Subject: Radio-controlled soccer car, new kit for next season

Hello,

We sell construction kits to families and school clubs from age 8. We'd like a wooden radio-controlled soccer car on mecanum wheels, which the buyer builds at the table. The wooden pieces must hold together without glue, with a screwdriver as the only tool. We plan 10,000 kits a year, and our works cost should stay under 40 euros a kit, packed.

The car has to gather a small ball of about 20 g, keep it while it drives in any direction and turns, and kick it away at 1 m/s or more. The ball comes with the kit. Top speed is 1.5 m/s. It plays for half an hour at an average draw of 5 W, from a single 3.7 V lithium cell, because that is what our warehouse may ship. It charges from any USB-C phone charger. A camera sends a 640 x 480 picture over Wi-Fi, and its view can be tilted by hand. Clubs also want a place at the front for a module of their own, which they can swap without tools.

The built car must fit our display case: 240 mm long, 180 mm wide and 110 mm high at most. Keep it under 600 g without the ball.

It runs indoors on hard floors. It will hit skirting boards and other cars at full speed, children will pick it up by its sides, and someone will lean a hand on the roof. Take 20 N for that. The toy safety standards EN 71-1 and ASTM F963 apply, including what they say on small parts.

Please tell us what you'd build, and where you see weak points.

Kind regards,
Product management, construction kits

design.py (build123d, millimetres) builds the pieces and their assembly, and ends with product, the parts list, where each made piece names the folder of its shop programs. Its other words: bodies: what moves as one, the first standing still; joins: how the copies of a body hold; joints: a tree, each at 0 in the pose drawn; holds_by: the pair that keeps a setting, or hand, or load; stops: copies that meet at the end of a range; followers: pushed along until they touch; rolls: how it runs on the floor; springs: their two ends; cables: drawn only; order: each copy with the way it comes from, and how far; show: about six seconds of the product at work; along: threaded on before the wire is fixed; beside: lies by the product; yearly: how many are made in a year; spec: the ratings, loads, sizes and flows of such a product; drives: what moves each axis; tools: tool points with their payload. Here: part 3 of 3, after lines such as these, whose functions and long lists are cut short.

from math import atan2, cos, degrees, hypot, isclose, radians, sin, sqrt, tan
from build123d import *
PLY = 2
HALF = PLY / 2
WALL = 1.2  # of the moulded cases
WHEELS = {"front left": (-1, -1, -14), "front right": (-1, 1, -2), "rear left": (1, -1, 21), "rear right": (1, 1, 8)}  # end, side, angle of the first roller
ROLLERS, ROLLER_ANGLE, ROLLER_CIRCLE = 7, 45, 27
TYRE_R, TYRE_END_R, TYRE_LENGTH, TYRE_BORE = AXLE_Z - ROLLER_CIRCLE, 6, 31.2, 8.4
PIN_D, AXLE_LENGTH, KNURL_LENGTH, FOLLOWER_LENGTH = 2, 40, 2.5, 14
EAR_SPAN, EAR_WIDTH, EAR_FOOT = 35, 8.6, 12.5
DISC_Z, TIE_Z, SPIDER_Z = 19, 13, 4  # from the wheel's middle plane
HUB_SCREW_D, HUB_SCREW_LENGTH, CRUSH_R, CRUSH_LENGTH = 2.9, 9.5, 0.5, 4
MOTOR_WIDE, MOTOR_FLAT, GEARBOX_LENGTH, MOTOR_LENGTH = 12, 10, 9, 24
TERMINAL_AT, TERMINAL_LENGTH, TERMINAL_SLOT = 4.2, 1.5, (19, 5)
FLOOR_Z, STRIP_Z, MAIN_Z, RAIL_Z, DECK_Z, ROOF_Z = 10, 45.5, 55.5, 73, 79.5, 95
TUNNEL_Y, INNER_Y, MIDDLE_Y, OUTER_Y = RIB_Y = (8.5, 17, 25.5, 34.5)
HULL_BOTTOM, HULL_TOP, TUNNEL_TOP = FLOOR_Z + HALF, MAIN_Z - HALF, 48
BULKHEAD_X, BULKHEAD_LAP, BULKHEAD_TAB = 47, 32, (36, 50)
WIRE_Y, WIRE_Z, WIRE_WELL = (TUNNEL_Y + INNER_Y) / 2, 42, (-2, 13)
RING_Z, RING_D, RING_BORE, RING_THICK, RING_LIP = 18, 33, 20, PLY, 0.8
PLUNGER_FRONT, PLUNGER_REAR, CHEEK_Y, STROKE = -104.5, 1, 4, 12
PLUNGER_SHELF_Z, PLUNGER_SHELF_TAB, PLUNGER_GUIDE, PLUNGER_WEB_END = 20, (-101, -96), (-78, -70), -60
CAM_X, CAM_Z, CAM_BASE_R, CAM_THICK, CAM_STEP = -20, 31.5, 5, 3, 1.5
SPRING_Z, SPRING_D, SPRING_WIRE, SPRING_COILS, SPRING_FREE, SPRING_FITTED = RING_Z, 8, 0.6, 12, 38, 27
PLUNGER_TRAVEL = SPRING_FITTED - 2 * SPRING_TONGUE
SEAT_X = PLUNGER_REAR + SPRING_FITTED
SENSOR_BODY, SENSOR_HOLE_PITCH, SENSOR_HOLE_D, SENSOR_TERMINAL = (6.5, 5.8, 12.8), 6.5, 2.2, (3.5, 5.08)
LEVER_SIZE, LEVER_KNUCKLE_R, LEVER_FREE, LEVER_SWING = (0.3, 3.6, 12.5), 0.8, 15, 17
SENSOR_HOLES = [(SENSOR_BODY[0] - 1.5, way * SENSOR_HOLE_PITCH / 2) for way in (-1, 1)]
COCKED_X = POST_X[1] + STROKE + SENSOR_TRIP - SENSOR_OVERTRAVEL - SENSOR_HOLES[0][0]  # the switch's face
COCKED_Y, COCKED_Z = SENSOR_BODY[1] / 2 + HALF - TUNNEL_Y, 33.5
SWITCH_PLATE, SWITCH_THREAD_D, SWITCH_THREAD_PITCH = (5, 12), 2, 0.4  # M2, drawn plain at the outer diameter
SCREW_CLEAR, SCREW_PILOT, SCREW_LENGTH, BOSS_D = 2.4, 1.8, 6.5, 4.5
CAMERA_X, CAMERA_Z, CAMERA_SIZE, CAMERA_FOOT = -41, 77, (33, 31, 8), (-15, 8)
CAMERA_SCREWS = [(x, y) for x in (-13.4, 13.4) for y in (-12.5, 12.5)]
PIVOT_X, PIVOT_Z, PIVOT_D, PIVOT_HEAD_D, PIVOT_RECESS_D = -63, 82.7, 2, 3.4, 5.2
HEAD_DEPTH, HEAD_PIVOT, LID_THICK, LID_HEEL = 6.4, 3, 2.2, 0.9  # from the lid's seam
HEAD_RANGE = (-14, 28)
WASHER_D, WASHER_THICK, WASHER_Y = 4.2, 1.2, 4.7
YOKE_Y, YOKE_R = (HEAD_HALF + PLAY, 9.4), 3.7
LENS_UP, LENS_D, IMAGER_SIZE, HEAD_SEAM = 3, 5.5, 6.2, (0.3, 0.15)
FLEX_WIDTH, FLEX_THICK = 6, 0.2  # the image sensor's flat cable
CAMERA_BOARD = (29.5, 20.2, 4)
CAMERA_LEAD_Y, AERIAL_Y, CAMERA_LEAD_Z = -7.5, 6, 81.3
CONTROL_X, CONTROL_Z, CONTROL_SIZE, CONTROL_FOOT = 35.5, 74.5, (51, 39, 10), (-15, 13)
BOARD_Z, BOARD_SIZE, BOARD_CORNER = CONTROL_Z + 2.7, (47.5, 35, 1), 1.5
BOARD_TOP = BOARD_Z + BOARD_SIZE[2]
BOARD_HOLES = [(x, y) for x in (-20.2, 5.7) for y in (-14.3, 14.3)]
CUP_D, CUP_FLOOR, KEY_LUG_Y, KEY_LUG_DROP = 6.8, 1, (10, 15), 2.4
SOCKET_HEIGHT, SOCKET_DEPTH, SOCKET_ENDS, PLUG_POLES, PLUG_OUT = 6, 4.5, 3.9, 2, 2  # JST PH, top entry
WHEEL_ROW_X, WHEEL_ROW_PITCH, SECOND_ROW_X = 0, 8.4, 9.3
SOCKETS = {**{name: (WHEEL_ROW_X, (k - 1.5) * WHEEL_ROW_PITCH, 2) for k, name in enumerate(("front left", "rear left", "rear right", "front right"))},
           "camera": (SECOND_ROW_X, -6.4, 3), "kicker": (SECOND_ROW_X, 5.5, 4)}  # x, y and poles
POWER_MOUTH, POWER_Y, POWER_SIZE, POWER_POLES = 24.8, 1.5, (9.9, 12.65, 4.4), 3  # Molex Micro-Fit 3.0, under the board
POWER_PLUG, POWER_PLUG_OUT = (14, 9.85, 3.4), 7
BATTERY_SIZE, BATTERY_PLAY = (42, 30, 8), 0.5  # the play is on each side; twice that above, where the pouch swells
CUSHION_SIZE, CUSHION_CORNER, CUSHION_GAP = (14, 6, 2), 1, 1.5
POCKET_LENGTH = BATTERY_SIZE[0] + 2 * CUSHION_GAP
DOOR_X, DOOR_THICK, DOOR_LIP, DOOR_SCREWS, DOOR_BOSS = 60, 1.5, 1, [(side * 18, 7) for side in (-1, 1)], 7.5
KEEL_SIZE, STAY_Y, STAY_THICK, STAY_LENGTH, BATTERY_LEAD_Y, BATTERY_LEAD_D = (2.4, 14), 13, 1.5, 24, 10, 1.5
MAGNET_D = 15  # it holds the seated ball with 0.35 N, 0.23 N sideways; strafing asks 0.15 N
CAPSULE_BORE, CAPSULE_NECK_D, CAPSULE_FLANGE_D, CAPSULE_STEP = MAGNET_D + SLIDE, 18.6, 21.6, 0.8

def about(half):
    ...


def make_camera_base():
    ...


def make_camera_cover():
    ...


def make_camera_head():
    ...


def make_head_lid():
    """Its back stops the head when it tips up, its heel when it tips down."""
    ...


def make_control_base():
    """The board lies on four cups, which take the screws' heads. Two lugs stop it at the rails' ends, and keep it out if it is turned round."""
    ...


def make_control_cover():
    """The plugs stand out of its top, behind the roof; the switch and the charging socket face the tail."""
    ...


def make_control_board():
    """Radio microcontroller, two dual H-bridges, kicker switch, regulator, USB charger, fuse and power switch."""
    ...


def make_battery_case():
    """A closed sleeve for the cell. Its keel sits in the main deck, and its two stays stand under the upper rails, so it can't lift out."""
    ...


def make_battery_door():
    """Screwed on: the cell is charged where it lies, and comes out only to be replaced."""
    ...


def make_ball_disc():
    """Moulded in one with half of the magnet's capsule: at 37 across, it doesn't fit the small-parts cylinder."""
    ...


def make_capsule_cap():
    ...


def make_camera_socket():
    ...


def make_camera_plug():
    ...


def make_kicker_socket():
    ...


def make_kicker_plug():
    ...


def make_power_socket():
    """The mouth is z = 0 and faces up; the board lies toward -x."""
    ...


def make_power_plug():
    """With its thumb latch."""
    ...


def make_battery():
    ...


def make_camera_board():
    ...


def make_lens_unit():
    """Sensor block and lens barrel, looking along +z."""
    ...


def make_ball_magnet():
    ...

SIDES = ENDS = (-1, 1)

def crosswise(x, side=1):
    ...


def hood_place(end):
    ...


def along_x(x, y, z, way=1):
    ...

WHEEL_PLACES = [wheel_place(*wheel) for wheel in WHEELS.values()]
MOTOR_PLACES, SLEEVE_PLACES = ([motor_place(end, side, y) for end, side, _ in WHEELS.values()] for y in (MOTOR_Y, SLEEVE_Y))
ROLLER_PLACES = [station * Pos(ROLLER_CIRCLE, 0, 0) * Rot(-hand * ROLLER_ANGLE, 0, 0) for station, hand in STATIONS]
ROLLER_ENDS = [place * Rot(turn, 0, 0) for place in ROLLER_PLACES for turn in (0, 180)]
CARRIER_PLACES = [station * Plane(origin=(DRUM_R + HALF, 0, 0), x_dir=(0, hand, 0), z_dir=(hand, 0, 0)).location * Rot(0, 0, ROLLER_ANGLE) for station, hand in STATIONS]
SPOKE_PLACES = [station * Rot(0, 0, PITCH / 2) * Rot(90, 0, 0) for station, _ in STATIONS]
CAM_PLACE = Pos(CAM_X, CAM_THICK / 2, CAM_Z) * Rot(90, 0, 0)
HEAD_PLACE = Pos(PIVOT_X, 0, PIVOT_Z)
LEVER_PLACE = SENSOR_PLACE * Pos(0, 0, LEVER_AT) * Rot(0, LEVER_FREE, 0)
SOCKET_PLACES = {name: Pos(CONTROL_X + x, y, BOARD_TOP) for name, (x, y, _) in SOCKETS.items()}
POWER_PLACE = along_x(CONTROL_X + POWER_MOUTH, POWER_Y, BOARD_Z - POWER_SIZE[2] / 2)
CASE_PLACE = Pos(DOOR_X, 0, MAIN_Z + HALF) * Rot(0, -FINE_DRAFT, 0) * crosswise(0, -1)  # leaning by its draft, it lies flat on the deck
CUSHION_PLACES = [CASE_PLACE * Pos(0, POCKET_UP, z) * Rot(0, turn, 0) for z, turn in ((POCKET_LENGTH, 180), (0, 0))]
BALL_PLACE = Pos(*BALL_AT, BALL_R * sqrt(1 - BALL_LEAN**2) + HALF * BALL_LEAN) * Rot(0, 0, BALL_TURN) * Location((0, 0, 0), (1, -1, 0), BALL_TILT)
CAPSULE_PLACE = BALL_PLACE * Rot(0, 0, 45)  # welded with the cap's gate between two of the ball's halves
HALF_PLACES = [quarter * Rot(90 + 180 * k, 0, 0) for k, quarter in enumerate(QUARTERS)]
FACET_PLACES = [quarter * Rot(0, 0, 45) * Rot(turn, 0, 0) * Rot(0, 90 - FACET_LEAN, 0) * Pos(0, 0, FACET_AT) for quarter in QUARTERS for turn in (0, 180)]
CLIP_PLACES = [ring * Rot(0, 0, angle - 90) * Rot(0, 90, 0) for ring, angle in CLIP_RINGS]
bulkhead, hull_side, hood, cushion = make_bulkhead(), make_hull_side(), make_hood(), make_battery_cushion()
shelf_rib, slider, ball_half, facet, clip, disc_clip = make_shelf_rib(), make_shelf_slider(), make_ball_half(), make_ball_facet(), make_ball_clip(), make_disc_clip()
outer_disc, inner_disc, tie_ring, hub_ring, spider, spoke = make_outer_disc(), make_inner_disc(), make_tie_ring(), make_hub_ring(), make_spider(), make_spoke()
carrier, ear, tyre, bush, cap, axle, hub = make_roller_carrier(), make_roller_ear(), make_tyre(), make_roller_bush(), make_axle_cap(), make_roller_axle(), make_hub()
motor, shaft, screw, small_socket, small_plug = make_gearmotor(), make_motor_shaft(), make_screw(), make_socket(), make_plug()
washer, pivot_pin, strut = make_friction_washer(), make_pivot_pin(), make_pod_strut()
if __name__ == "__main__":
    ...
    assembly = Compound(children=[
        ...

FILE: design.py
        *[place * Pos(0, 0, -TIE_Z) * hub_ring for place in WHEEL_PLACES],  # Hub ring
        *[place * Pos(0, 0, z) * spider for place in WHEEL_PLACES for z in about(SPIDER_Z)],  # Spider
        *[place * spoke for place in SPOKE_PLACES],  # Spoke
        *[place * carrier for place in CARRIER_PLACES],  # Roller carrier
        *[place * Pos(0, 0, EAR_SPAN / 2 + HALF) * ear for place in ROLLER_ENDS],  # Roller ear
        *[place * tyre for place in ROLLER_PLACES],  # Tyre
        *[place * Pos(0, 0, TYRE_LENGTH / 2) * bush for place in ROLLER_ENDS],  # Roller bush
        *[place * axle for place in ROLLER_PLACES],  # Roller axle
        *[place * Pos(0, 0, EAR_SPAN / 2 + PLY) * cap for place in ROLLER_ENDS],  # Axle cap
        Pos(CAMERA_X, 0, CAMERA_Z) * make_camera_base(),  # Camera base-1
        Pos(CAMERA_X, 0, CAMERA_Z + WALL) * make_camera_cover(),  # Camera cover-1
        Pos(CAMERA_X, 0, CAMERA_Z + WALL) * make_camera_board(),  # Camera board-1
        HEAD_PLACE * crosswise(HEAD_PIVOT, -1) * make_camera_head(),  # Camera head-1
        HEAD_PLACE * crosswise(HEAD_PIVOT, -1) * make_head_lid(),  # Head lid-1
        HEAD_PLACE * along_x(0, 0, LENS_UP, -1) * make_lens_unit(),  # Lens unit-1
        *[HEAD_PLACE * Pos(0, side * WASHER_Y, 0) * Rot(-90 * side, 0, 0) * washer for side in SIDES],  # Friction washer
        *[HEAD_PLACE * Pos(0, side * (YOKE_Y[1] - WALL), 0) * Rot(-90 * side, 0, 0) * pivot_pin for side in SIDES],  # Pivot pin
        *[Pos(CAMERA_X + x, y, CAMERA_Z) * Rot(180, 0, 0) * screw for x, y in CAMERA_SCREWS],  # Screw
        Pos(CONTROL_X, 0, CONTROL_Z) * make_control_base(),  # Control base-1
        Pos(CONTROL_X, 0, CONTROL_Z + WALL) * make_control_cover(),  # Control cover-1
        Pos(CONTROL_X, 0, BOARD_Z) * make_control_board(),  # Control board-1
        *[Pos(CONTROL_X + x, y, BOARD_Z - CUP_FLOOR) * Rot(180, 0, 0) * screw for x, y in BOARD_HOLES],  # Screw
        *[SOCKET_PLACES[name] * small_socket for name in WHEELS],  # Socket
        *[SOCKET_PLACES[name] * small_plug for name in WHEELS],  # Plug
        SOCKET_PLACES["camera"] * make_camera_socket(),  # Camera socket-1
        SOCKET_PLACES["camera"] * make_camera_plug(),  # Camera plug-1
        SOCKET_PLACES["kicker"] * make_kicker_socket(),  # Kicker socket-1
        SOCKET_PLACES["kicker"] * make_kicker_plug(),  # Kicker plug-1
        POWER_PLACE * make_power_socket(),  # Power socket-1
        POWER_PLACE * make_power_plug(),  # Power plug-1
        CASE_PLACE * make_battery_case(),  # Battery case-1
        CASE_PLACE * make_battery_door(),  # Battery door-1
        *[place * cushion for place in CUSHION_PLACES],  # Battery cushion
        *[CASE_PLACE * Pos(x, y, -DOOR_THICK) * Rot(180, 0, 0) * screw for x, y in DOOR_SCREWS],  # Screw
        Pos(DOOR_X - POCKET_LENGTH / 2, 0, MAIN_Z + HALF + WALL) * make_battery(),  # Battery-1
        BALL_PLACE * make_ball_disc(),  # Ball disc-1
        *[place * ball_half for place in HALF_PLACES],  # Ball half
        *[place * facet for place in FACET_PLACES],  # Ball facet
        *[place * disc_clip for place in CLIP_PLACES[:4]],  # Disc clip
        *[place * clip for place in CLIP_PLACES[4:]],  # Ball clip
        CAPSULE_PLACE * Pos(0, 0, HALF) * make_capsule_cap(),  # Capsule cap-1
        Pos(0, 0, (MAGNET_D - CAPSULE_BORE) / 2) * BALL_PLACE * make_ball_magnet(),  # Ball magnet-1
    ])


# The product

PLYWOOD = ["Floor", "Tunnel rib", "Inner rib", "Middle rib", "Outer rib", "Centre rib", "Bulkhead", "Hull side", "Hood", "Tail plate", "Main deck",
           "Front plate", "Backing plate", "Outer fin", "Middle fin", "Fork key", "Plunger cheek", "Plunger shelf", "Plunger sole",
           "Plunger face", "Plunger tail", "Spring seat", "Tunnel roof", "Cab frame", "Frame brace", "Upper rail", "Gusset", "Top deck", "Cab wall", "Cab side", "Roof",
           "Bracket", "Pod end", "Pod slope", "Pod sill", "Pod shelf", "Pod wall", "Pod hanger", "Shelf top", "Shelf rib", "Shelf slider", "Shelf spacer", "Outer disc", "Inner disc",
           "Tie ring", "Hub ring", "Spider", "Spoke", "Roller carrier", "Roller ear", "Disc clip", "Ball half", "Ball facet", "Ball clip", "Pod strut"]
CASES = ["Camera base", "Camera cover", "Camera head", "Head lid", "Pivot pin", "Control base", "Control cover", "Battery case", "Battery door"]
WHEEL_MOTOR, KICKER_MOTOR = "N20 DC gear motor 30:1, 3.7 V, 620 rpm, suppressed", "N20 DC gear motor 298:1, 3.7 V, 60 rpm, suppressed"
SENSOR = "D2F-01FL subminiature microswitch with hinge lever, 0.1 A"
X, Y, Z = (1, 0, 0), (0, 1, 0), (0, 0, 1)


def made(name, material, finish):
    return {"folder": name.lower().replace(" ", "_"), "material": material, "finish": finish}


def bought(name, material, finish, grams):
    return {"bought": name, "material": material, "finish": finish, "grams": grams}


def copies(name, *numbers):
    return [f"{name}-{n}" for n in numbers]


def share(name, index, count):
    """The copies of a piece that belong to one wheel, roller or side, counted from 0."""
    return copies(name, *range(index * count + 1, (index + 1) * count + 1))


def pressed(firsts, seconds):
    return [[a, b, "press"] for a in firsts for b in seconds]


def put(names, way=None, travel=30):
    step = {"put": [names] if isinstance(names, str) else names}
    return {**step, "from": list(way), "travel": travel} if way else step


def each(names, way, travel=30):
    return [put(name, way, travel) for name in names]


def group(name, *steps):
    return {"group": name, "steps": list(steps)}


def toward(place, local):
    """A direction of a placed piece, in the car's frame."""
    return tuple(round(v, 5) for v in (place * Pos(*local)).position - place.position)


def minus(way):
    return tuple(-v for v in way)


def wheel_body(w):
    singles = [f"{name}-{w + 1}" for name in ("Wheel shaft", "Hub", "Hub screw", "Outer disc", "Inner disc", "Tie ring", "Hub ring")]
    return singles + share("Spider", w, 2) + [c for name, each_roller in (("Spoke", 1), ("Roller carrier", 1), ("Roller axle", 1), ("Roller ear", 2), ("Axle cap", 2))
                                             for c in share(name, w, each_roller * ROLLERS)]


def wheel_joins(w):
    hub, spokes, spiders = [f"Hub-{w + 1}"], share("Spoke", w, ROLLERS), share("Spider", w, 2)
    rings = [f"{name}-{w + 1}" for name in ("Inner disc", "Hub ring", "Tie ring", "Outer disc")]
    return pressed(hub, [f"Wheel shaft-{w + 1}", spiders[0]]) + pressed(spokes, rings + spiders) + pressed(share("Roller carrier", w, ROLLERS), spiders)


def roller_joins(r):
    return [join for one, two in (("Roller carrier", "Roller ear"), ("Roller axle", "Axle cap"), ("Tyre", "Roller bush")) for join in pressed([f"{one}-{r + 1}"], share(two, r, 2))]


def roller_steps(r):
    out, up = toward(ROLLER_PLACES[r], Z), toward(ROLLER_PLACES[r], X)
    ends = lambda name, travel: [put(copy, way, travel) for copy, way in zip(share(name, r, 2), (out, minus(out)))]
    return [group(f"roller {r + 1}", put(f"Tyre-{r + 1}"), *ends("Roller bush", 10)),
            group(f"carrier {r + 1}", put(f"Roller carrier-{r + 1}"), *ends("Roller ear", 10), put(f"@roller {r + 1}", up, 20), put(f"Roller axle-{r + 1}", out, 45), *ends("Axle cap", 10))]


def wheel_steps(w):
    out, rollers = toward(WHEEL_PLACES[w], Z), range(w * ROLLERS, (w + 1) * ROLLERS)
    first = rollers[0]
    core = [put(f"Spoke-{first + 1}"), put([*share("Spider", w, 2), f"Tie ring-{w + 1}", f"Hub ring-{w + 1}"], minus(toward(SPOKE_PLACES[first], X)), 35),
            *[put(f"Spoke-{r + 1}", toward(SPOKE_PLACES[r], X), 20) for r in rollers[1:]]]
    return [*[step for r in rollers for step in roller_steps(r)],
            group(f"wheel {w + 1}", *core, *[put(f"@carrier {r + 1}", toward(ROLLER_PLACES[r], X), 30) for r in rollers],
                  put(f"Inner disc-{w + 1}", minus(out), 10), put(f"Outer disc-{w + 1}", out, 10)),
            put(f"@wheel {w + 1}", out, 35), put(f"Hub screw-{w + 1}", out, 30)]


def drive_steps(w):
    out = toward(WHEEL_PLACES[w], Z)
    return [group(f"drive {w + 1}", put(f"Axle sleeve-{w + 1}"), put(f"Hub-{w + 1}", minus(out), 45), put([f"Wheel motor-{w + 1}", f"Wheel shaft-{w + 1}"], minus(out), 25)),
            put(f"@drive {w + 1}", out, 35)]


def side_joins(s):
    """The joints of one side of the car: 0 is the left."""
    # Also tight, but on two faces only, and not listed: bulkheads in the outer ribs, roof in the cab sides, brackets in the main deck, sole in the cheeks, fins in the backing plate
    one = lambda name: [f"{name}-{s + 1}"]
    two = lambda name: share(name, s, 2)
    ribs = [f"{name} rib-{s + 1}" for name in ("Tunnel", "Inner", "Middle", "Outer")]
    plates, bulkheads, deck, shelves = ["Front plate-1", "Backing plate-1"], copies("Bulkhead", 1, 2), ["Top deck-1"], one("Pod sill") + one("Pod shelf")
    return [*pressed(ribs, [*one("Floor"), *copies("Hood", 1, 2), "Tail plate-1"]), *pressed(ribs[:3], bulkheads), *pressed(ribs[:1], ["Tunnel roof-1", "Spring seat-1"]),
            *pressed(ribs[1:3], ["Main deck-1"]), *pressed(ribs[1:2], copies("Wheel motor", s + 1, s + 3)), *pressed(ribs[2:], copies("Axle sleeve", s + 1, s + 3)),
            *pressed(ribs[2:], plates + two("Middle fin")),
            *pressed(two("Outer fin"), plates[:1]), [f"Fork key-{s + 1}", ribs[2], "snap"],
            *pressed(one("Hull side"), bulkheads + shelves),
            *pressed(one("Plunger cheek"), ["Plunger shelf-1", "Plunger face-1", "Plunger tail-1", "Follower pin-1"]),
            *pressed(two("Cab frame"), ["Main deck-1", *deck, *one("Upper rail"), *two("Frame brace")]), *pressed(two("Gusset"), ["Main deck-1", *one("Upper rail")]),
            *pressed(one("Cab wall"), [*deck, "Roof-1"]), *pressed(one("Cab side"), deck), *pressed(two("Bracket"), [*deck, *one("Upper rail")]),
            *pressed(two("Pod end"), one("Floor") + one("Pod slope") + one("Pod hanger") + shelves), *pressed(one("Pod wall"), shelves[:1]), *pressed(one("Pod strut"), shelves),
            *pressed(one("Shelf rib"), ["Shelf top-1", "Shelf spacer-1", *copies("Shelf slider", 1, 2)]), *[[f"{module} base-1", *one("Upper rail"), "snap"] for module in ("Camera", "Control")]]


def frame_steps(s):
    out, (inner, outer), (front, rear) = (0, SIDES[s], 0), share("Cab frame", s, 2), share("Gusset", s, 2)
    return [group(f"frames {s + 1}", put(f"Upper rail-{s + 1}"), put(inner, out), put(share("Frame brace", s, 2), out), put(outer, out), put(front, minus(X)), put(rear, X)),
            put(f"@frames {s + 1}", Z)]


def pod_steps(s):
    out, (front, rear) = (0, SIDES[s], 0), share("Pod end", s, 2)
    return [group(f"pod ends {s + 1}", put(f"Pod slope-{s + 1}"), put(front, minus(X), 10), put(rear, X, 10), put(f"Pod hanger-{s + 1}", Z, 20)),
            group(f"pod {s + 1}", put(f"Pod sill-{s + 1}"), *each([f"Pod {name}-{s + 1}" for name in ("wall", "strut", "shelf")], Z, 10), put(f"@pod ends {s + 1}", out, 35)),
            put(share("Bracket", s, 2), out), put(f"@pod {s + 1}", out, 35)]


def lead(colour, *points, d=0.9):
    return {"d": d, "finish": f"{colour} plastic", "through": [["chassis", list(at), list(way)] for at, way in points]}


PLUG_TOP, LEAD_BEND = BOARD_TOP + SOCKET_HEIGHT + PLUG_OUT, 3
DROP_X = {WHEEL_ROW_X: 6, SECOND_ROW_X: 3}  # where each row's leads go down through the decks' wells
POLES = (("red", -1), ("black", 1))


def pole_y(name, pole):
    """The poles of a plug are counted from 0, from the left."""
    _, y, poles = SOCKETS[name]
    return y + (pole - (poles - 1) / 2) * PLUG_POLES


def over_case(name, pole):
    """Along under the roof and down into a plug; the second row's leads pass over the first row's."""
    x, y = CONTROL_X + SOCKETS[name][0], pole_y(name, pole)
    z = PLUG_TOP + LEAD_BEND + (1.5 if SOCKETS[name][0] == SECOND_ROW_X else 0)
    return [((CONTROL_X - CONTROL_SIZE[0] / 2, y, z), X), ((x - LEAD_BEND, y, z), X), ((x, y, PLUG_TOP), minus(Z))]


def rise_to_plug(name, pole):
    x, y = DROP_X[SOCKETS[name][0]], pole_y(name, pole)
    return [((x, y, RAIL_Z - 6), Z), ((x, y, PLUG_TOP - 1), Z), *over_case(name, pole)]


def wheel_leads(name, place):
    """From the motor's terminals out of the tunnel rib's slot, along the channel beside it, through the bulkhead, and up."""
    (end, side, _), leads = WHEELS[name], []
    slope, turn_x = toward(place, X), DROP_X[WHEEL_ROW_X] + (4 if end > 0 else 0)
    for k, (colour, pole) in enumerate(POLES):
        on_motor = lambda up, across, out: tuple((place * Pos(up, across, out - MOTOR_LENGTH)).position)
        way, y = (-end, 0, 0), side * (WIRE_Y + pole * 0.6)
        leads.append(lead(colour, (on_motor(pole * TERMINAL_AT, pole * 0.7, -HALF), slope), (on_motor(MOTOR_WIDE / 2 + 1, pole * 1.6, -HALF), slope),
                          (on_motor(MOTOR_WIDE / 2 + 5, pole * 1.6, 1.5), (-end, side, 0.3)), ((end * (BULKHEAD_X + 2), y, WIRE_Z), way),
                          ((turn_x + 7 * end, y, WIRE_Z), way), ((turn_x, y, WIRE_Z + 7), Z), ((turn_x, y, HULL_TOP), Z), *rise_to_plug(name, k)))
    return leads


def kicker_lead(k, colour, pole):
    """From the terminals past the can, through the ribs' notches, and up."""
    y, x, z = TUNNEL_Y + HALF + MOTOR_LENGTH + 1, WIRE_WELL[0] + 2.5 + pole * 0.6, TUNNEL_TOP + 2.5
    return lead(colour, ((CAM_X, y, CAM_Z - pole * TERMINAL_AT), X), ((CAM_X + 10, y - 0.5, CAM_Z - pole * TERMINAL_AT + 1), (1, -0.2, 0.3)), ((x, OUTER_Y - 3, WIRE_Z + 3), Z),
                ((x, MIDDLE_Y + 0.5, z), minus(Y)), ((x, WIRE_Y, z), minus(Y)), ((x, pole_y("kicker", k + 2), MAIN_Z + 1), Z), *rise_to_plug("kicker", k + 2))


def sensor_lead(k):
    """From the switch's common and normally open terminals, over the switch and up; it shares the kicker motor's plug."""
    x, z = COCKED_X + SENSOR_BODY[0] + SENSOR_TERMINAL[0], COCKED_Z + (1 - k) * SENSOR_TERMINAL[1]
    return lead("yellow", ((x, COCKED_Y, z), X), ((x + LEAD_BEND + 1.2 * k, COCKED_Y, WIRE_Z), Z), ((x - 4, COCKED_Y + 2, WIRE_Z + 5 + 1.2 * k), minus(X)),
                ((DROP_X[SECOND_ROW_X], pole_y("kicker", k), MAIN_Z + 1), Z), *rise_to_plug("kicker", k))


def camera_lead(k, pole):
    y, rear = CAMERA_LEAD_Y + pole * 0.6, CAMERA_X + CAMERA_BOARD[0] / 2
    return lead("black", ((rear, y, CAMERA_LEAD_Z), X), ((rear + 5, y, CAMERA_LEAD_Z), X), ((-8, y, CAMERA_LEAD_Z + 6), (1, 0, 0.4)), *over_case("camera", k))


def battery_lead(colour, pole):
    """Out through the door's notch, and round into the plug."""
    y, z, plug_x = BATTERY_LEAD_Y + pole * BATTERY_LEAD_D, MAIN_Z + HALF + WALL + BATTERY_SIZE[2] - 1, CONTROL_X + POWER_MOUTH + POWER_PLUG_OUT
    plug_y, plug_z = POWER_Y + pole * POWER_POLES, POWER_PLACE.position.Z
    return lead(colour, ((DOOR_X - CUSHION_GAP, y, z), X), ((DOOR_X + 5, y, z), X), ((plug_x + 6, (y + plug_y) / 2, (z + plug_z) / 2), (0, -0.6, 1)), ((plug_x, plug_y, plug_z), minus(X)),
                d=BATTERY_LEAD_D)


ALL_ROLLERS = range(len(WHEELS) * ROLLERS)
HALVES, FACETS, CLIPS = (dict(zip(share(f"Ball {name}", 0, len(places)), places)) for name, places in (("half", HALF_PLACES), ("facet", FACET_PLACES), ("clip", CLIP_PLACES[4:])))
CLIPS = {**dict(zip(share("Disc clip", 0, 4), CLIP_PLACES)), **CLIPS}  # the first four ride on the disc
MATED = [(f"Plug-{w + 1}", f"Socket-{w + 1}") for w in range(len(WHEELS))] + [(f"{name} plug-1", f"{name} socket-1") for name in ("Camera", "Kicker", "Power")]
WHEEL_DRIVE = {"rated": 0.008, "peak": 0.017, "speed": 2460}  # 410 rpm under rated load, which is 1.5 m/s; the peak is at the driver's current limit

product = {
    "name": "Wooden mecanum-wheel RC soccer car",
    "yearly": 10000,
    "pieces": {
        **{name: made(name, "plywood", "maple") for name in PLYWOOD},
        **{name: made(name, "ABS", "white plastic") for name in CASES},
        "Tyre": made("Tyre", "TPE", "#1c1c1e plastic"),
        "Roller bush": made("Roller bush", "acetal (POM)", "#f5701a plastic"),
        "Axle cap": made("Axle cap", "acetal (POM)", "#f5701a plastic"),
        "Hub": made("Hub", "acetal (POM)", "black plastic"),
        "Axle sleeve": made("Axle sleeve", "PA6", "black plastic"),
        **{name: made(name, "ABS", "#d9bf94 plastic") for name in ("Ball disc", "Capsule cap")},
        "Battery cushion": made("Battery cushion", "foam", "black rubber"),
        "Cam": made("Cam", "acetal (POM)", "white plastic"),
        "Ring": made("Ring", "steel DC01", "zinc steel"),
        "Kicker spring": made("Kicker spring", "spring steel", "steel"),
        "Stop pad": made("Stop pad", "rubber", "black rubber"),
        "Friction washer": made("Friction washer", "silicone", "white rubber"),
        "Control board": made("Control board", "FR4", "green"),
        "Roller axle": bought(f"toy car axle {PIN_D} x {AXLE_LENGTH}, both ends knurled", "steel", "nickel", 1),
        "Follower pin": {"bought": f"ISO2338 {PIN_D}x{FOLLOWER_LENGTH}"},
        "Screw": {"bought": f"TAPPING 2.2x{SCREW_LENGTH}"},
        "Hub screw": {**bought(f"DIN 968 cross-recessed pan head tapping screw with collar ST{HUB_SCREW_D} x {HUB_SCREW_LENGTH}", "steel", "blackened steel", 0.8),
                      "threads": [{"male": True, "d": HUB_SCREW_D, "pitch": -1.1, "from": [0, 0, 0], "to": [0, 0, -HUB_SCREW_LENGTH]}]},
        "Switch screw": {"bought": "ISO7045 M2x10"},
        "Switch plate": {**made("Switch plate", "steel DC01", "zinc steel"),
                         "threads": [{"male": False, "d": SWITCH_THREAD_D, "pitch": SWITCH_THREAD_PITCH, "from": [0, up, 0], "to": [0, up, RING_THICK]} for _, up in SENSOR_HOLES]},
        "Plunger switch": bought(SENSOR, "PA6", "black plastic", 0.5),
        "Switch lever": bought(SENSOR, "steel", "steel", 0.1),
        "Wheel motor": bought(WHEEL_MOTOR, "steel", "steel", 9.5),
        "Wheel shaft": bought(WHEEL_MOTOR, "steel", "steel", 0.8),
        "Kicker motor": bought(KICKER_MOTOR, "steel", "steel", 9.5),
        "Kicker shaft": bought(KICKER_MOTOR, "steel", "steel", 0.8),
        "Battery": bought("LiPo battery 803040, 3.7 V 900 mAh 10C, with protection circuit and 10k thermistor, 20 AWG leads", "aluminium", "silver plastic", 21),
        "Camera board": bought("Wi-Fi camera module 640 x 480, 3.7 V 0.9 W", "FR4", "green plastic", 4),
        "Lens unit": bought(f"image sensor with lens, 640 x 480, on a {FLEX_WIDTH} mm flat cable", "ABS", "black plastic", 0.4),
        **{name: bought(f"JST PH top-entry socket, {SOCKETS[use][2]} poles, 2 A", "PA6", "white plastic", 0.08 * SOCKETS[use][2])
           for name, use in (("Socket", "front left"), ("Camera socket", "camera"), ("Kicker socket", "kicker"))},
        **{name: bought(f"JST PH plug, {SOCKETS[use][2]} poles, 2 A", "PA6", "white plastic", 0.05 * SOCKETS[use][2])
           for name, use in (("Plug", "front left"), ("Camera plug", "camera"), ("Kicker plug", "kicker"))},
        "Power socket": bought("Molex Micro-Fit 3.0 socket 43650, 3 poles, 7 A", "PA6", "black plastic", 0.8),
        "Power plug": bought("Molex Micro-Fit 3.0 plug 43645, 3 poles, 7 A", "PA6", "black plastic", 0.7),
        "Ball magnet": bought(f"neodymium ball magnet {MAGNET_D} mm, N42", "steel", "nickel", 13.3),
    },
    "bodies": {
        "chassis": [],
        **{f"{name} wheel": wheel_body(w) for w, name in enumerate(WHEELS)},
        **{f"roller {r + 1}": [f"Tyre-{r + 1}", *share("Roller bush", r, 2)] for r in ALL_ROLLERS},
        "cam": ["Cam-1", "Kicker shaft-1"],
        "plunger": [*copies("Plunger cheek", 1, 2), "Plunger shelf-1", "Plunger sole-1", "Plunger face-1", "Plunger tail-1", "Follower pin-1"],
        "switch lever": ["Switch lever-1"],
        "camera head": ["Camera head-1", "Head lid-1", "Lens unit-1", *copies("Friction washer", 1, 2), *copies("Pivot pin", 1, 2)],
    },
    "joins": [
        *side_joins(0), *side_joins(1),
        *[join for w in range(len(WHEELS)) for join in wheel_joins(w)],
        *[join for r in ALL_ROLLERS for join in roller_joins(r)],
        ["Battery case-1", "Main deck-1", "press"], ["Battery cushion-1", "Battery case-1", "glue"], ["Battery cushion-2", "Battery door-1", "glue"],
        ["Shelf spacer-1", "Main deck-1", "snap"],
        *pressed(["Kicker motor-1"], ["Inner rib-2", "Middle rib-2"]),
        ["Centre rib-1", "Tunnel roof-1", "press"], ["Plunger face-1", "Plunger sole-1", "press"], ["Cam-1", "Kicker shaft-1", "press"], ["Stop pad-1", "Bulkhead-1", "glue"],
        *[[name, "Camera head-1", "glue"] for name in ("Head lid-1", *copies("Pivot pin", 1, 2))],
        *[[socket_copy, "Control board-1", "solder"] for _, socket_copy in MATED],
        *[[*mated, "press"] for mated in MATED],  # friction locks and a latch
        ["Capsule cap-1", "Ball disc-1", "weld"], ["Ball magnet-1", "Ball disc-1", "rests"],
        *pressed(["Ball disc-1"], HALVES),
        *[[clip, ring, "press"] for clip, ring in zip(CLIPS, ["Ball disc-1"] * 4 + sorted([*HALVES] * 2))],
        # A facet's slot grips the two faces of a clip, whose shoulder holds it down
        *[[clip, facet, "press"] for clip in CLIPS for facet in FACETS if Vector(toward(CLIPS[clip], Y)).get_angle(Vector(toward(FACETS[facet], Z))) < 45],
    ],
    "joints": [
        *[{"name": f"{name} wheel", "type": "hinge", "on": "chassis", "moves": f"{name} wheel", "at": place.position, "axis": minus(Y)} for name, place in zip(WHEELS, WHEEL_PLACES)],
        *[{"name": f"roller {r + 1}", "type": "hinge", "on": f"{list(WHEELS)[r // ROLLERS]} wheel", "moves": f"roller {r + 1}", "at": place.position, "axis": toward(place, Z)}
          for r, place in enumerate(ROLLER_PLACES)],
        {"name": "cam", "type": "hinge", "on": "chassis", "moves": "cam", "at": CAM_PLACE.position, "axis": minus(Y)},
        {"name": "plunger", "type": "slide", "on": "chassis", "moves": "plunger", "at": [PLUNGER_FRONT, 0, RING_Z], "axis": X, "range": [0, PLUNGER_TRAVEL]},
        {"name": "switch lever", "type": "hinge", "on": "chassis", "moves": "switch lever", "at": LEVER_PLACE.position, "axis": minus(Y), "range": [0, LEVER_SWING]},
        {"name": "camera tilt", "type": "hinge", "on": "chassis", "moves": "camera head", "at": HEAD_PLACE.position, "axis": minus(Y), "range": HEAD_RANGE,
         "holds_by": ["Friction washer-1", "Camera cover-1"]},
    ],
    "stops": [
        {"joint": "plunger", "at": 0, "between": ["Plunger cheek-1", "Stop pad-1"]},
        {"joint": "plunger", "at": PLUNGER_TRAVEL, "between": ["Plunger tail-1", "Spring seat-1"]},
        *[{"joint": "camera tilt", "at": angle, "between": ["Head lid-1", "Camera cover-1"]} for angle in HEAD_RANGE],
    ],
    "followers": [{"joint": "plunger", "between": ["Follower pin-1", "Cam-1"], "toward": -1},
                  {"joint": "switch lever", "between": ["Switch lever-1", "Plunger cheek-1"], "toward": -1}],
    "springs": [{"copy": "Kicker spring-1", "from": ["plunger", [PLUNGER_REAR, 0, SPRING_Z]], "to": ["chassis", [SEAT_X, 0, SPRING_Z]]}],
    "drives": [
        *[{"joint": f"{name} wheel", "by": [f"Wheel motor-{w + 1}", f"Wheel shaft-{w + 1}"], **WHEEL_DRIVE} for w, name in enumerate(WHEELS)],
        {"joint": "cam", "by": ["Kicker motor-1", "Kicker shaft-1"], "rated": 0.06, "peak": 0.24, "speed": 360},  # spring and friction ask about 0.05 at the top of the rise
    ],
    "tools": [{"on": "Plunger shelf-1", "at": [PLUNGER_FRONT, 0, PLUNGER_SHELF_Z], "payload_kg": 0.02}],
    "rolls": {"along": minus(X), "wheels": [[f"{name} wheel", *share("Tyre", w, ROLLERS)] for w, name in enumerate(WHEELS)]},
    "beside": ["Ball disc-1", "Ball magnet-1", "Capsule cap-1", *HALVES, *FACETS, *CLIPS],
    # Rails: VBAT, 3.2 to 4.2 V from the battery, through a 7 A plug and a resettable fuse that holds 3.5 A and trips by 7; VM, the same behind the power switch's MOSFET:
    # 1.4 A mean, 2.7 A with all wheels at their limit, 3.6 A for the moment in which the kicker starts as well; 2.5 V, 20 mA from the regulator, for the radio microcontroller;
    # VBUS, 5 V 1 A from the USB-C socket at the tail, to the MCP73833 charger, which watches the cell's thermistor; it also wakes the microcontroller, which blinks the lamp.
    # Wheel motors: half a DRV8833 dual H-bridge each, on VM, 0.28 A rated and limited to 0.6 A; a red and a black lead to the 2-pole J1 to J4.
    # The controller reads each bridge's shunt, and rests a motor that has stood at the limit for 2 s. For turning it gives the wheel motors at most 29 % of VM.
    # Kicker motor: a low-side MOSFET with a flyback diode, on VM, 0.9 A at stall; two leads to the 4-pole J6.
    # Plunger switch: two yellow leads to the same plug, and on to an input. It is set to close 7 degrees before the cam's 90 degree rim; the motor stops 0.17 s later, or after 2 s without it.
    # Camera module: VM, 0.25 A, two leads to the 3-pole J5; its sensor hangs on a flat cable and its aerial is a white wire.
    # Battery: plus, minus and thermistor to J7. The power switch cuts VM, and with it every drive; the bridges brake when the radio is lost.
    "cables": [
        *[wire for name, place in zip(WHEELS, MOTOR_PLACES) for wire in wheel_leads(name, place)],
        *[wire for k, (colour, pole) in enumerate(POLES) for wire in (kicker_lead(k, colour, pole), sensor_lead(k), camera_lead(k, pole))],
        *[battery_lead(colour, pole) for pole, colour in enumerate(("red", "black", "white"), -1)],
        lead("white", ((CAMERA_X + CAMERA_BOARD[0] / 2, AERIAL_Y, CAMERA_LEAD_Z), X), ((-21, AERIAL_Y, CAMERA_LEAD_Z + 0.3), (1, 0, 0.2)),
             ((-6, AERIAL_Y - 6, ROOF_Z - 4), (1, -0.4, 0.7)), d=0.8),
        {"d": FLEX_THICK, "finish": "black plastic",  # its loop lets the head tilt
         "through": [["camera head", [PIVOT_X + 1.5, 0, PIVOT_Z], minus(Z)], ["camera head", [PIVOT_X + 3.2, 0, PIVOT_Z - 2.6], [1, 0, -0.5]],
                     ["chassis", [CAMERA_X - CAMERA_SIZE[0] / 2 - 0.3, 0, CAMERA_Z + 2.4], X], ["chassis", [CAMERA_X - CAMERA_BOARD[0] / 2, 0, CAMERA_LEAD_Z], [0.6, 0, 1]]]},
    ],
    "order": [
        put("Floor-1"), put("Floor-2", Z),
        group("plunger nose", put("Plunger sole-1"), put("Plunger face-1", Z, 10)),
        group("plunger", put("Plunger cheek-2"), *each(["@plunger nose", "Plunger shelf-1", "Plunger tail-1", "Plunger cheek-1", "Follower pin-1"], minus(Y), 15),
              put("Kicker spring-1", X, 15), put("Spring seat-1", X, 15)),
        group("switch rib", put("Tunnel rib-1"), put(["Plunger switch-1", "Switch lever-1"], Y, 10), put("Switch plate-1", Y, 10), put(copies("Switch screw", 1, 2), minus(Y), 15)),
        group("tunnel", put("Tunnel rib-2"), *each(["Tunnel roof-1", ["@plunger", "Cam-1"], "@switch rib"], minus(Y), 20), put("Centre rib-1", Z)),
        put("@tunnel", Z),  # first the cam is turned onto its rim, the switch is slid up until it clicks and on by its overtravel, and its screws are tightened
        *[put(copies(f"{name} rib", 1, 2), Z, 50) for name in ("Inner", "Middle", "Outer")],
        group("front bulkhead", put("Bulkhead-1"), put("Stop pad-1", X, 10)), put("@front bulkhead", Z, 50), put("Bulkhead-2", Z, 50),
        put(["Kicker motor-1", "Kicker shaft-1"], Y, 45),  # a finger turns the cam from above until the flats meet
        *[step for w in range(len(WHEELS)) for step in drive_steps(w)],
        *[put(f"Hood-{e + 1}", toward(hood_place(end), X), 45) for e, end in enumerate(ENDS)],
        *[put(f"Hull side-{s + 1}", (0, side, 0), 35) for s, side in enumerate(SIDES)],
        put("Tail plate-1", X),
        *each(["Backing plate-1", "Ring-1", "Front plate-1"], minus(X), 20),
        *[put(names, (0, side, 0), 45) for s, side in enumerate(SIDES) for names in (f"Fork key-{s + 1}", share("Outer fin", s, 2))],
        put(share("Middle fin", 0, 4), minus(X), 20),
        put("Main deck-1", Z), group("battery case", put("Battery case-1"), put("Battery cushion-1", X, 50)), put("@battery case", Z),
        *frame_steps(0), *frame_steps(1),
        put("Top deck-1", Z), put("Battery-1", X, 50),
        group("battery door", put("Battery door-1"), put("Battery cushion-2", minus(X), 10)), put("@battery door", X, 20), put(copies("Screw", 9, 10), toward(CASE_PLACE, minus(Z)), 20),
        group("shelf", put("Shelf top-1"), put(copies("Shelf rib", 1, 2), minus(Z), 10), *each(["Shelf slider-2", "Shelf spacer-1", "Shelf slider-1"], minus(Z), 15)), put("@shelf", minus(X), 60),
        group("head", put("Camera head-1"), *each(["Lens unit-1", "Head lid-1"], X, 10),
              *[put(f"Friction washer-{s + 1}", (0, side, 0), 5) for s, side in enumerate(SIDES)]),
        group("camera", put("Camera cover-1"), put("@head", minus(X), 15), *[put(f"Pivot pin-{s + 1}", (0, side, 0), 15) for s, side in enumerate(SIDES)],
              *each(["Camera board-1", "Camera base-1", share("Screw", 0, 4)], minus(Z), 15)),  # the flat cable is plugged into the board before that goes in
        put("@camera", minus(X), 45),
        group("board", put("Control board-1"), put([socket_copy for _, socket_copy in MATED[:-1]], Z, 10), put("Power socket-1", minus(Z), 10)),
        group("controller", put("Control base-1"), *each(["@board", "Control cover-1"], Z, 15), put(share("Screw", 1, 4), minus(Z), 15)),
        put("@controller", X, 60), put([plug_copy for plug_copy, _ in MATED[:-1]], Z, 10), put("Power plug-1", X, 15),
        put([*copies("Cab wall", 1, 2), *copies("Cab side", 1, 2)], Z), put("Roof-1", Z),
        *pod_steps(0), *pod_steps(1),
        *[step for w in range(len(WHEELS)) for step in wheel_steps(w)],
        group("ball core", put("Ball disc-1"), *each(["Ball magnet-1", "Capsule cap-1"], toward(BALL_PLACE, Z), 20)),  # welded at the works
        group("ball", put("@ball core"),
              *[put(name, toward(place, out), 25) for places, out in ((HALVES, X), (FACETS, Z), (CLIPS, Y)) for name, place in places.items()]),
        put("@ball", minus(X)),
    ],
    "show": [
        {"move": {"roll": -120}, "seconds": 1},
        {"move": {"cam": 310, "roll": 0}, "seconds": 1.8},
        {"move": {"cam": 360, "camera tilt": 25}, "seconds": 0.5},
        {"move": {"cam": 720, "roll": -100, "camera tilt": 0}, "seconds": 1.6},
        {"move": {"roll": 0}, "seconds": 1},
    ],
    "spec": {"size": [None, 160, 98], "grams": 490, "volts": 3.7, "watts": 5, "run_hours": 0.5},
}
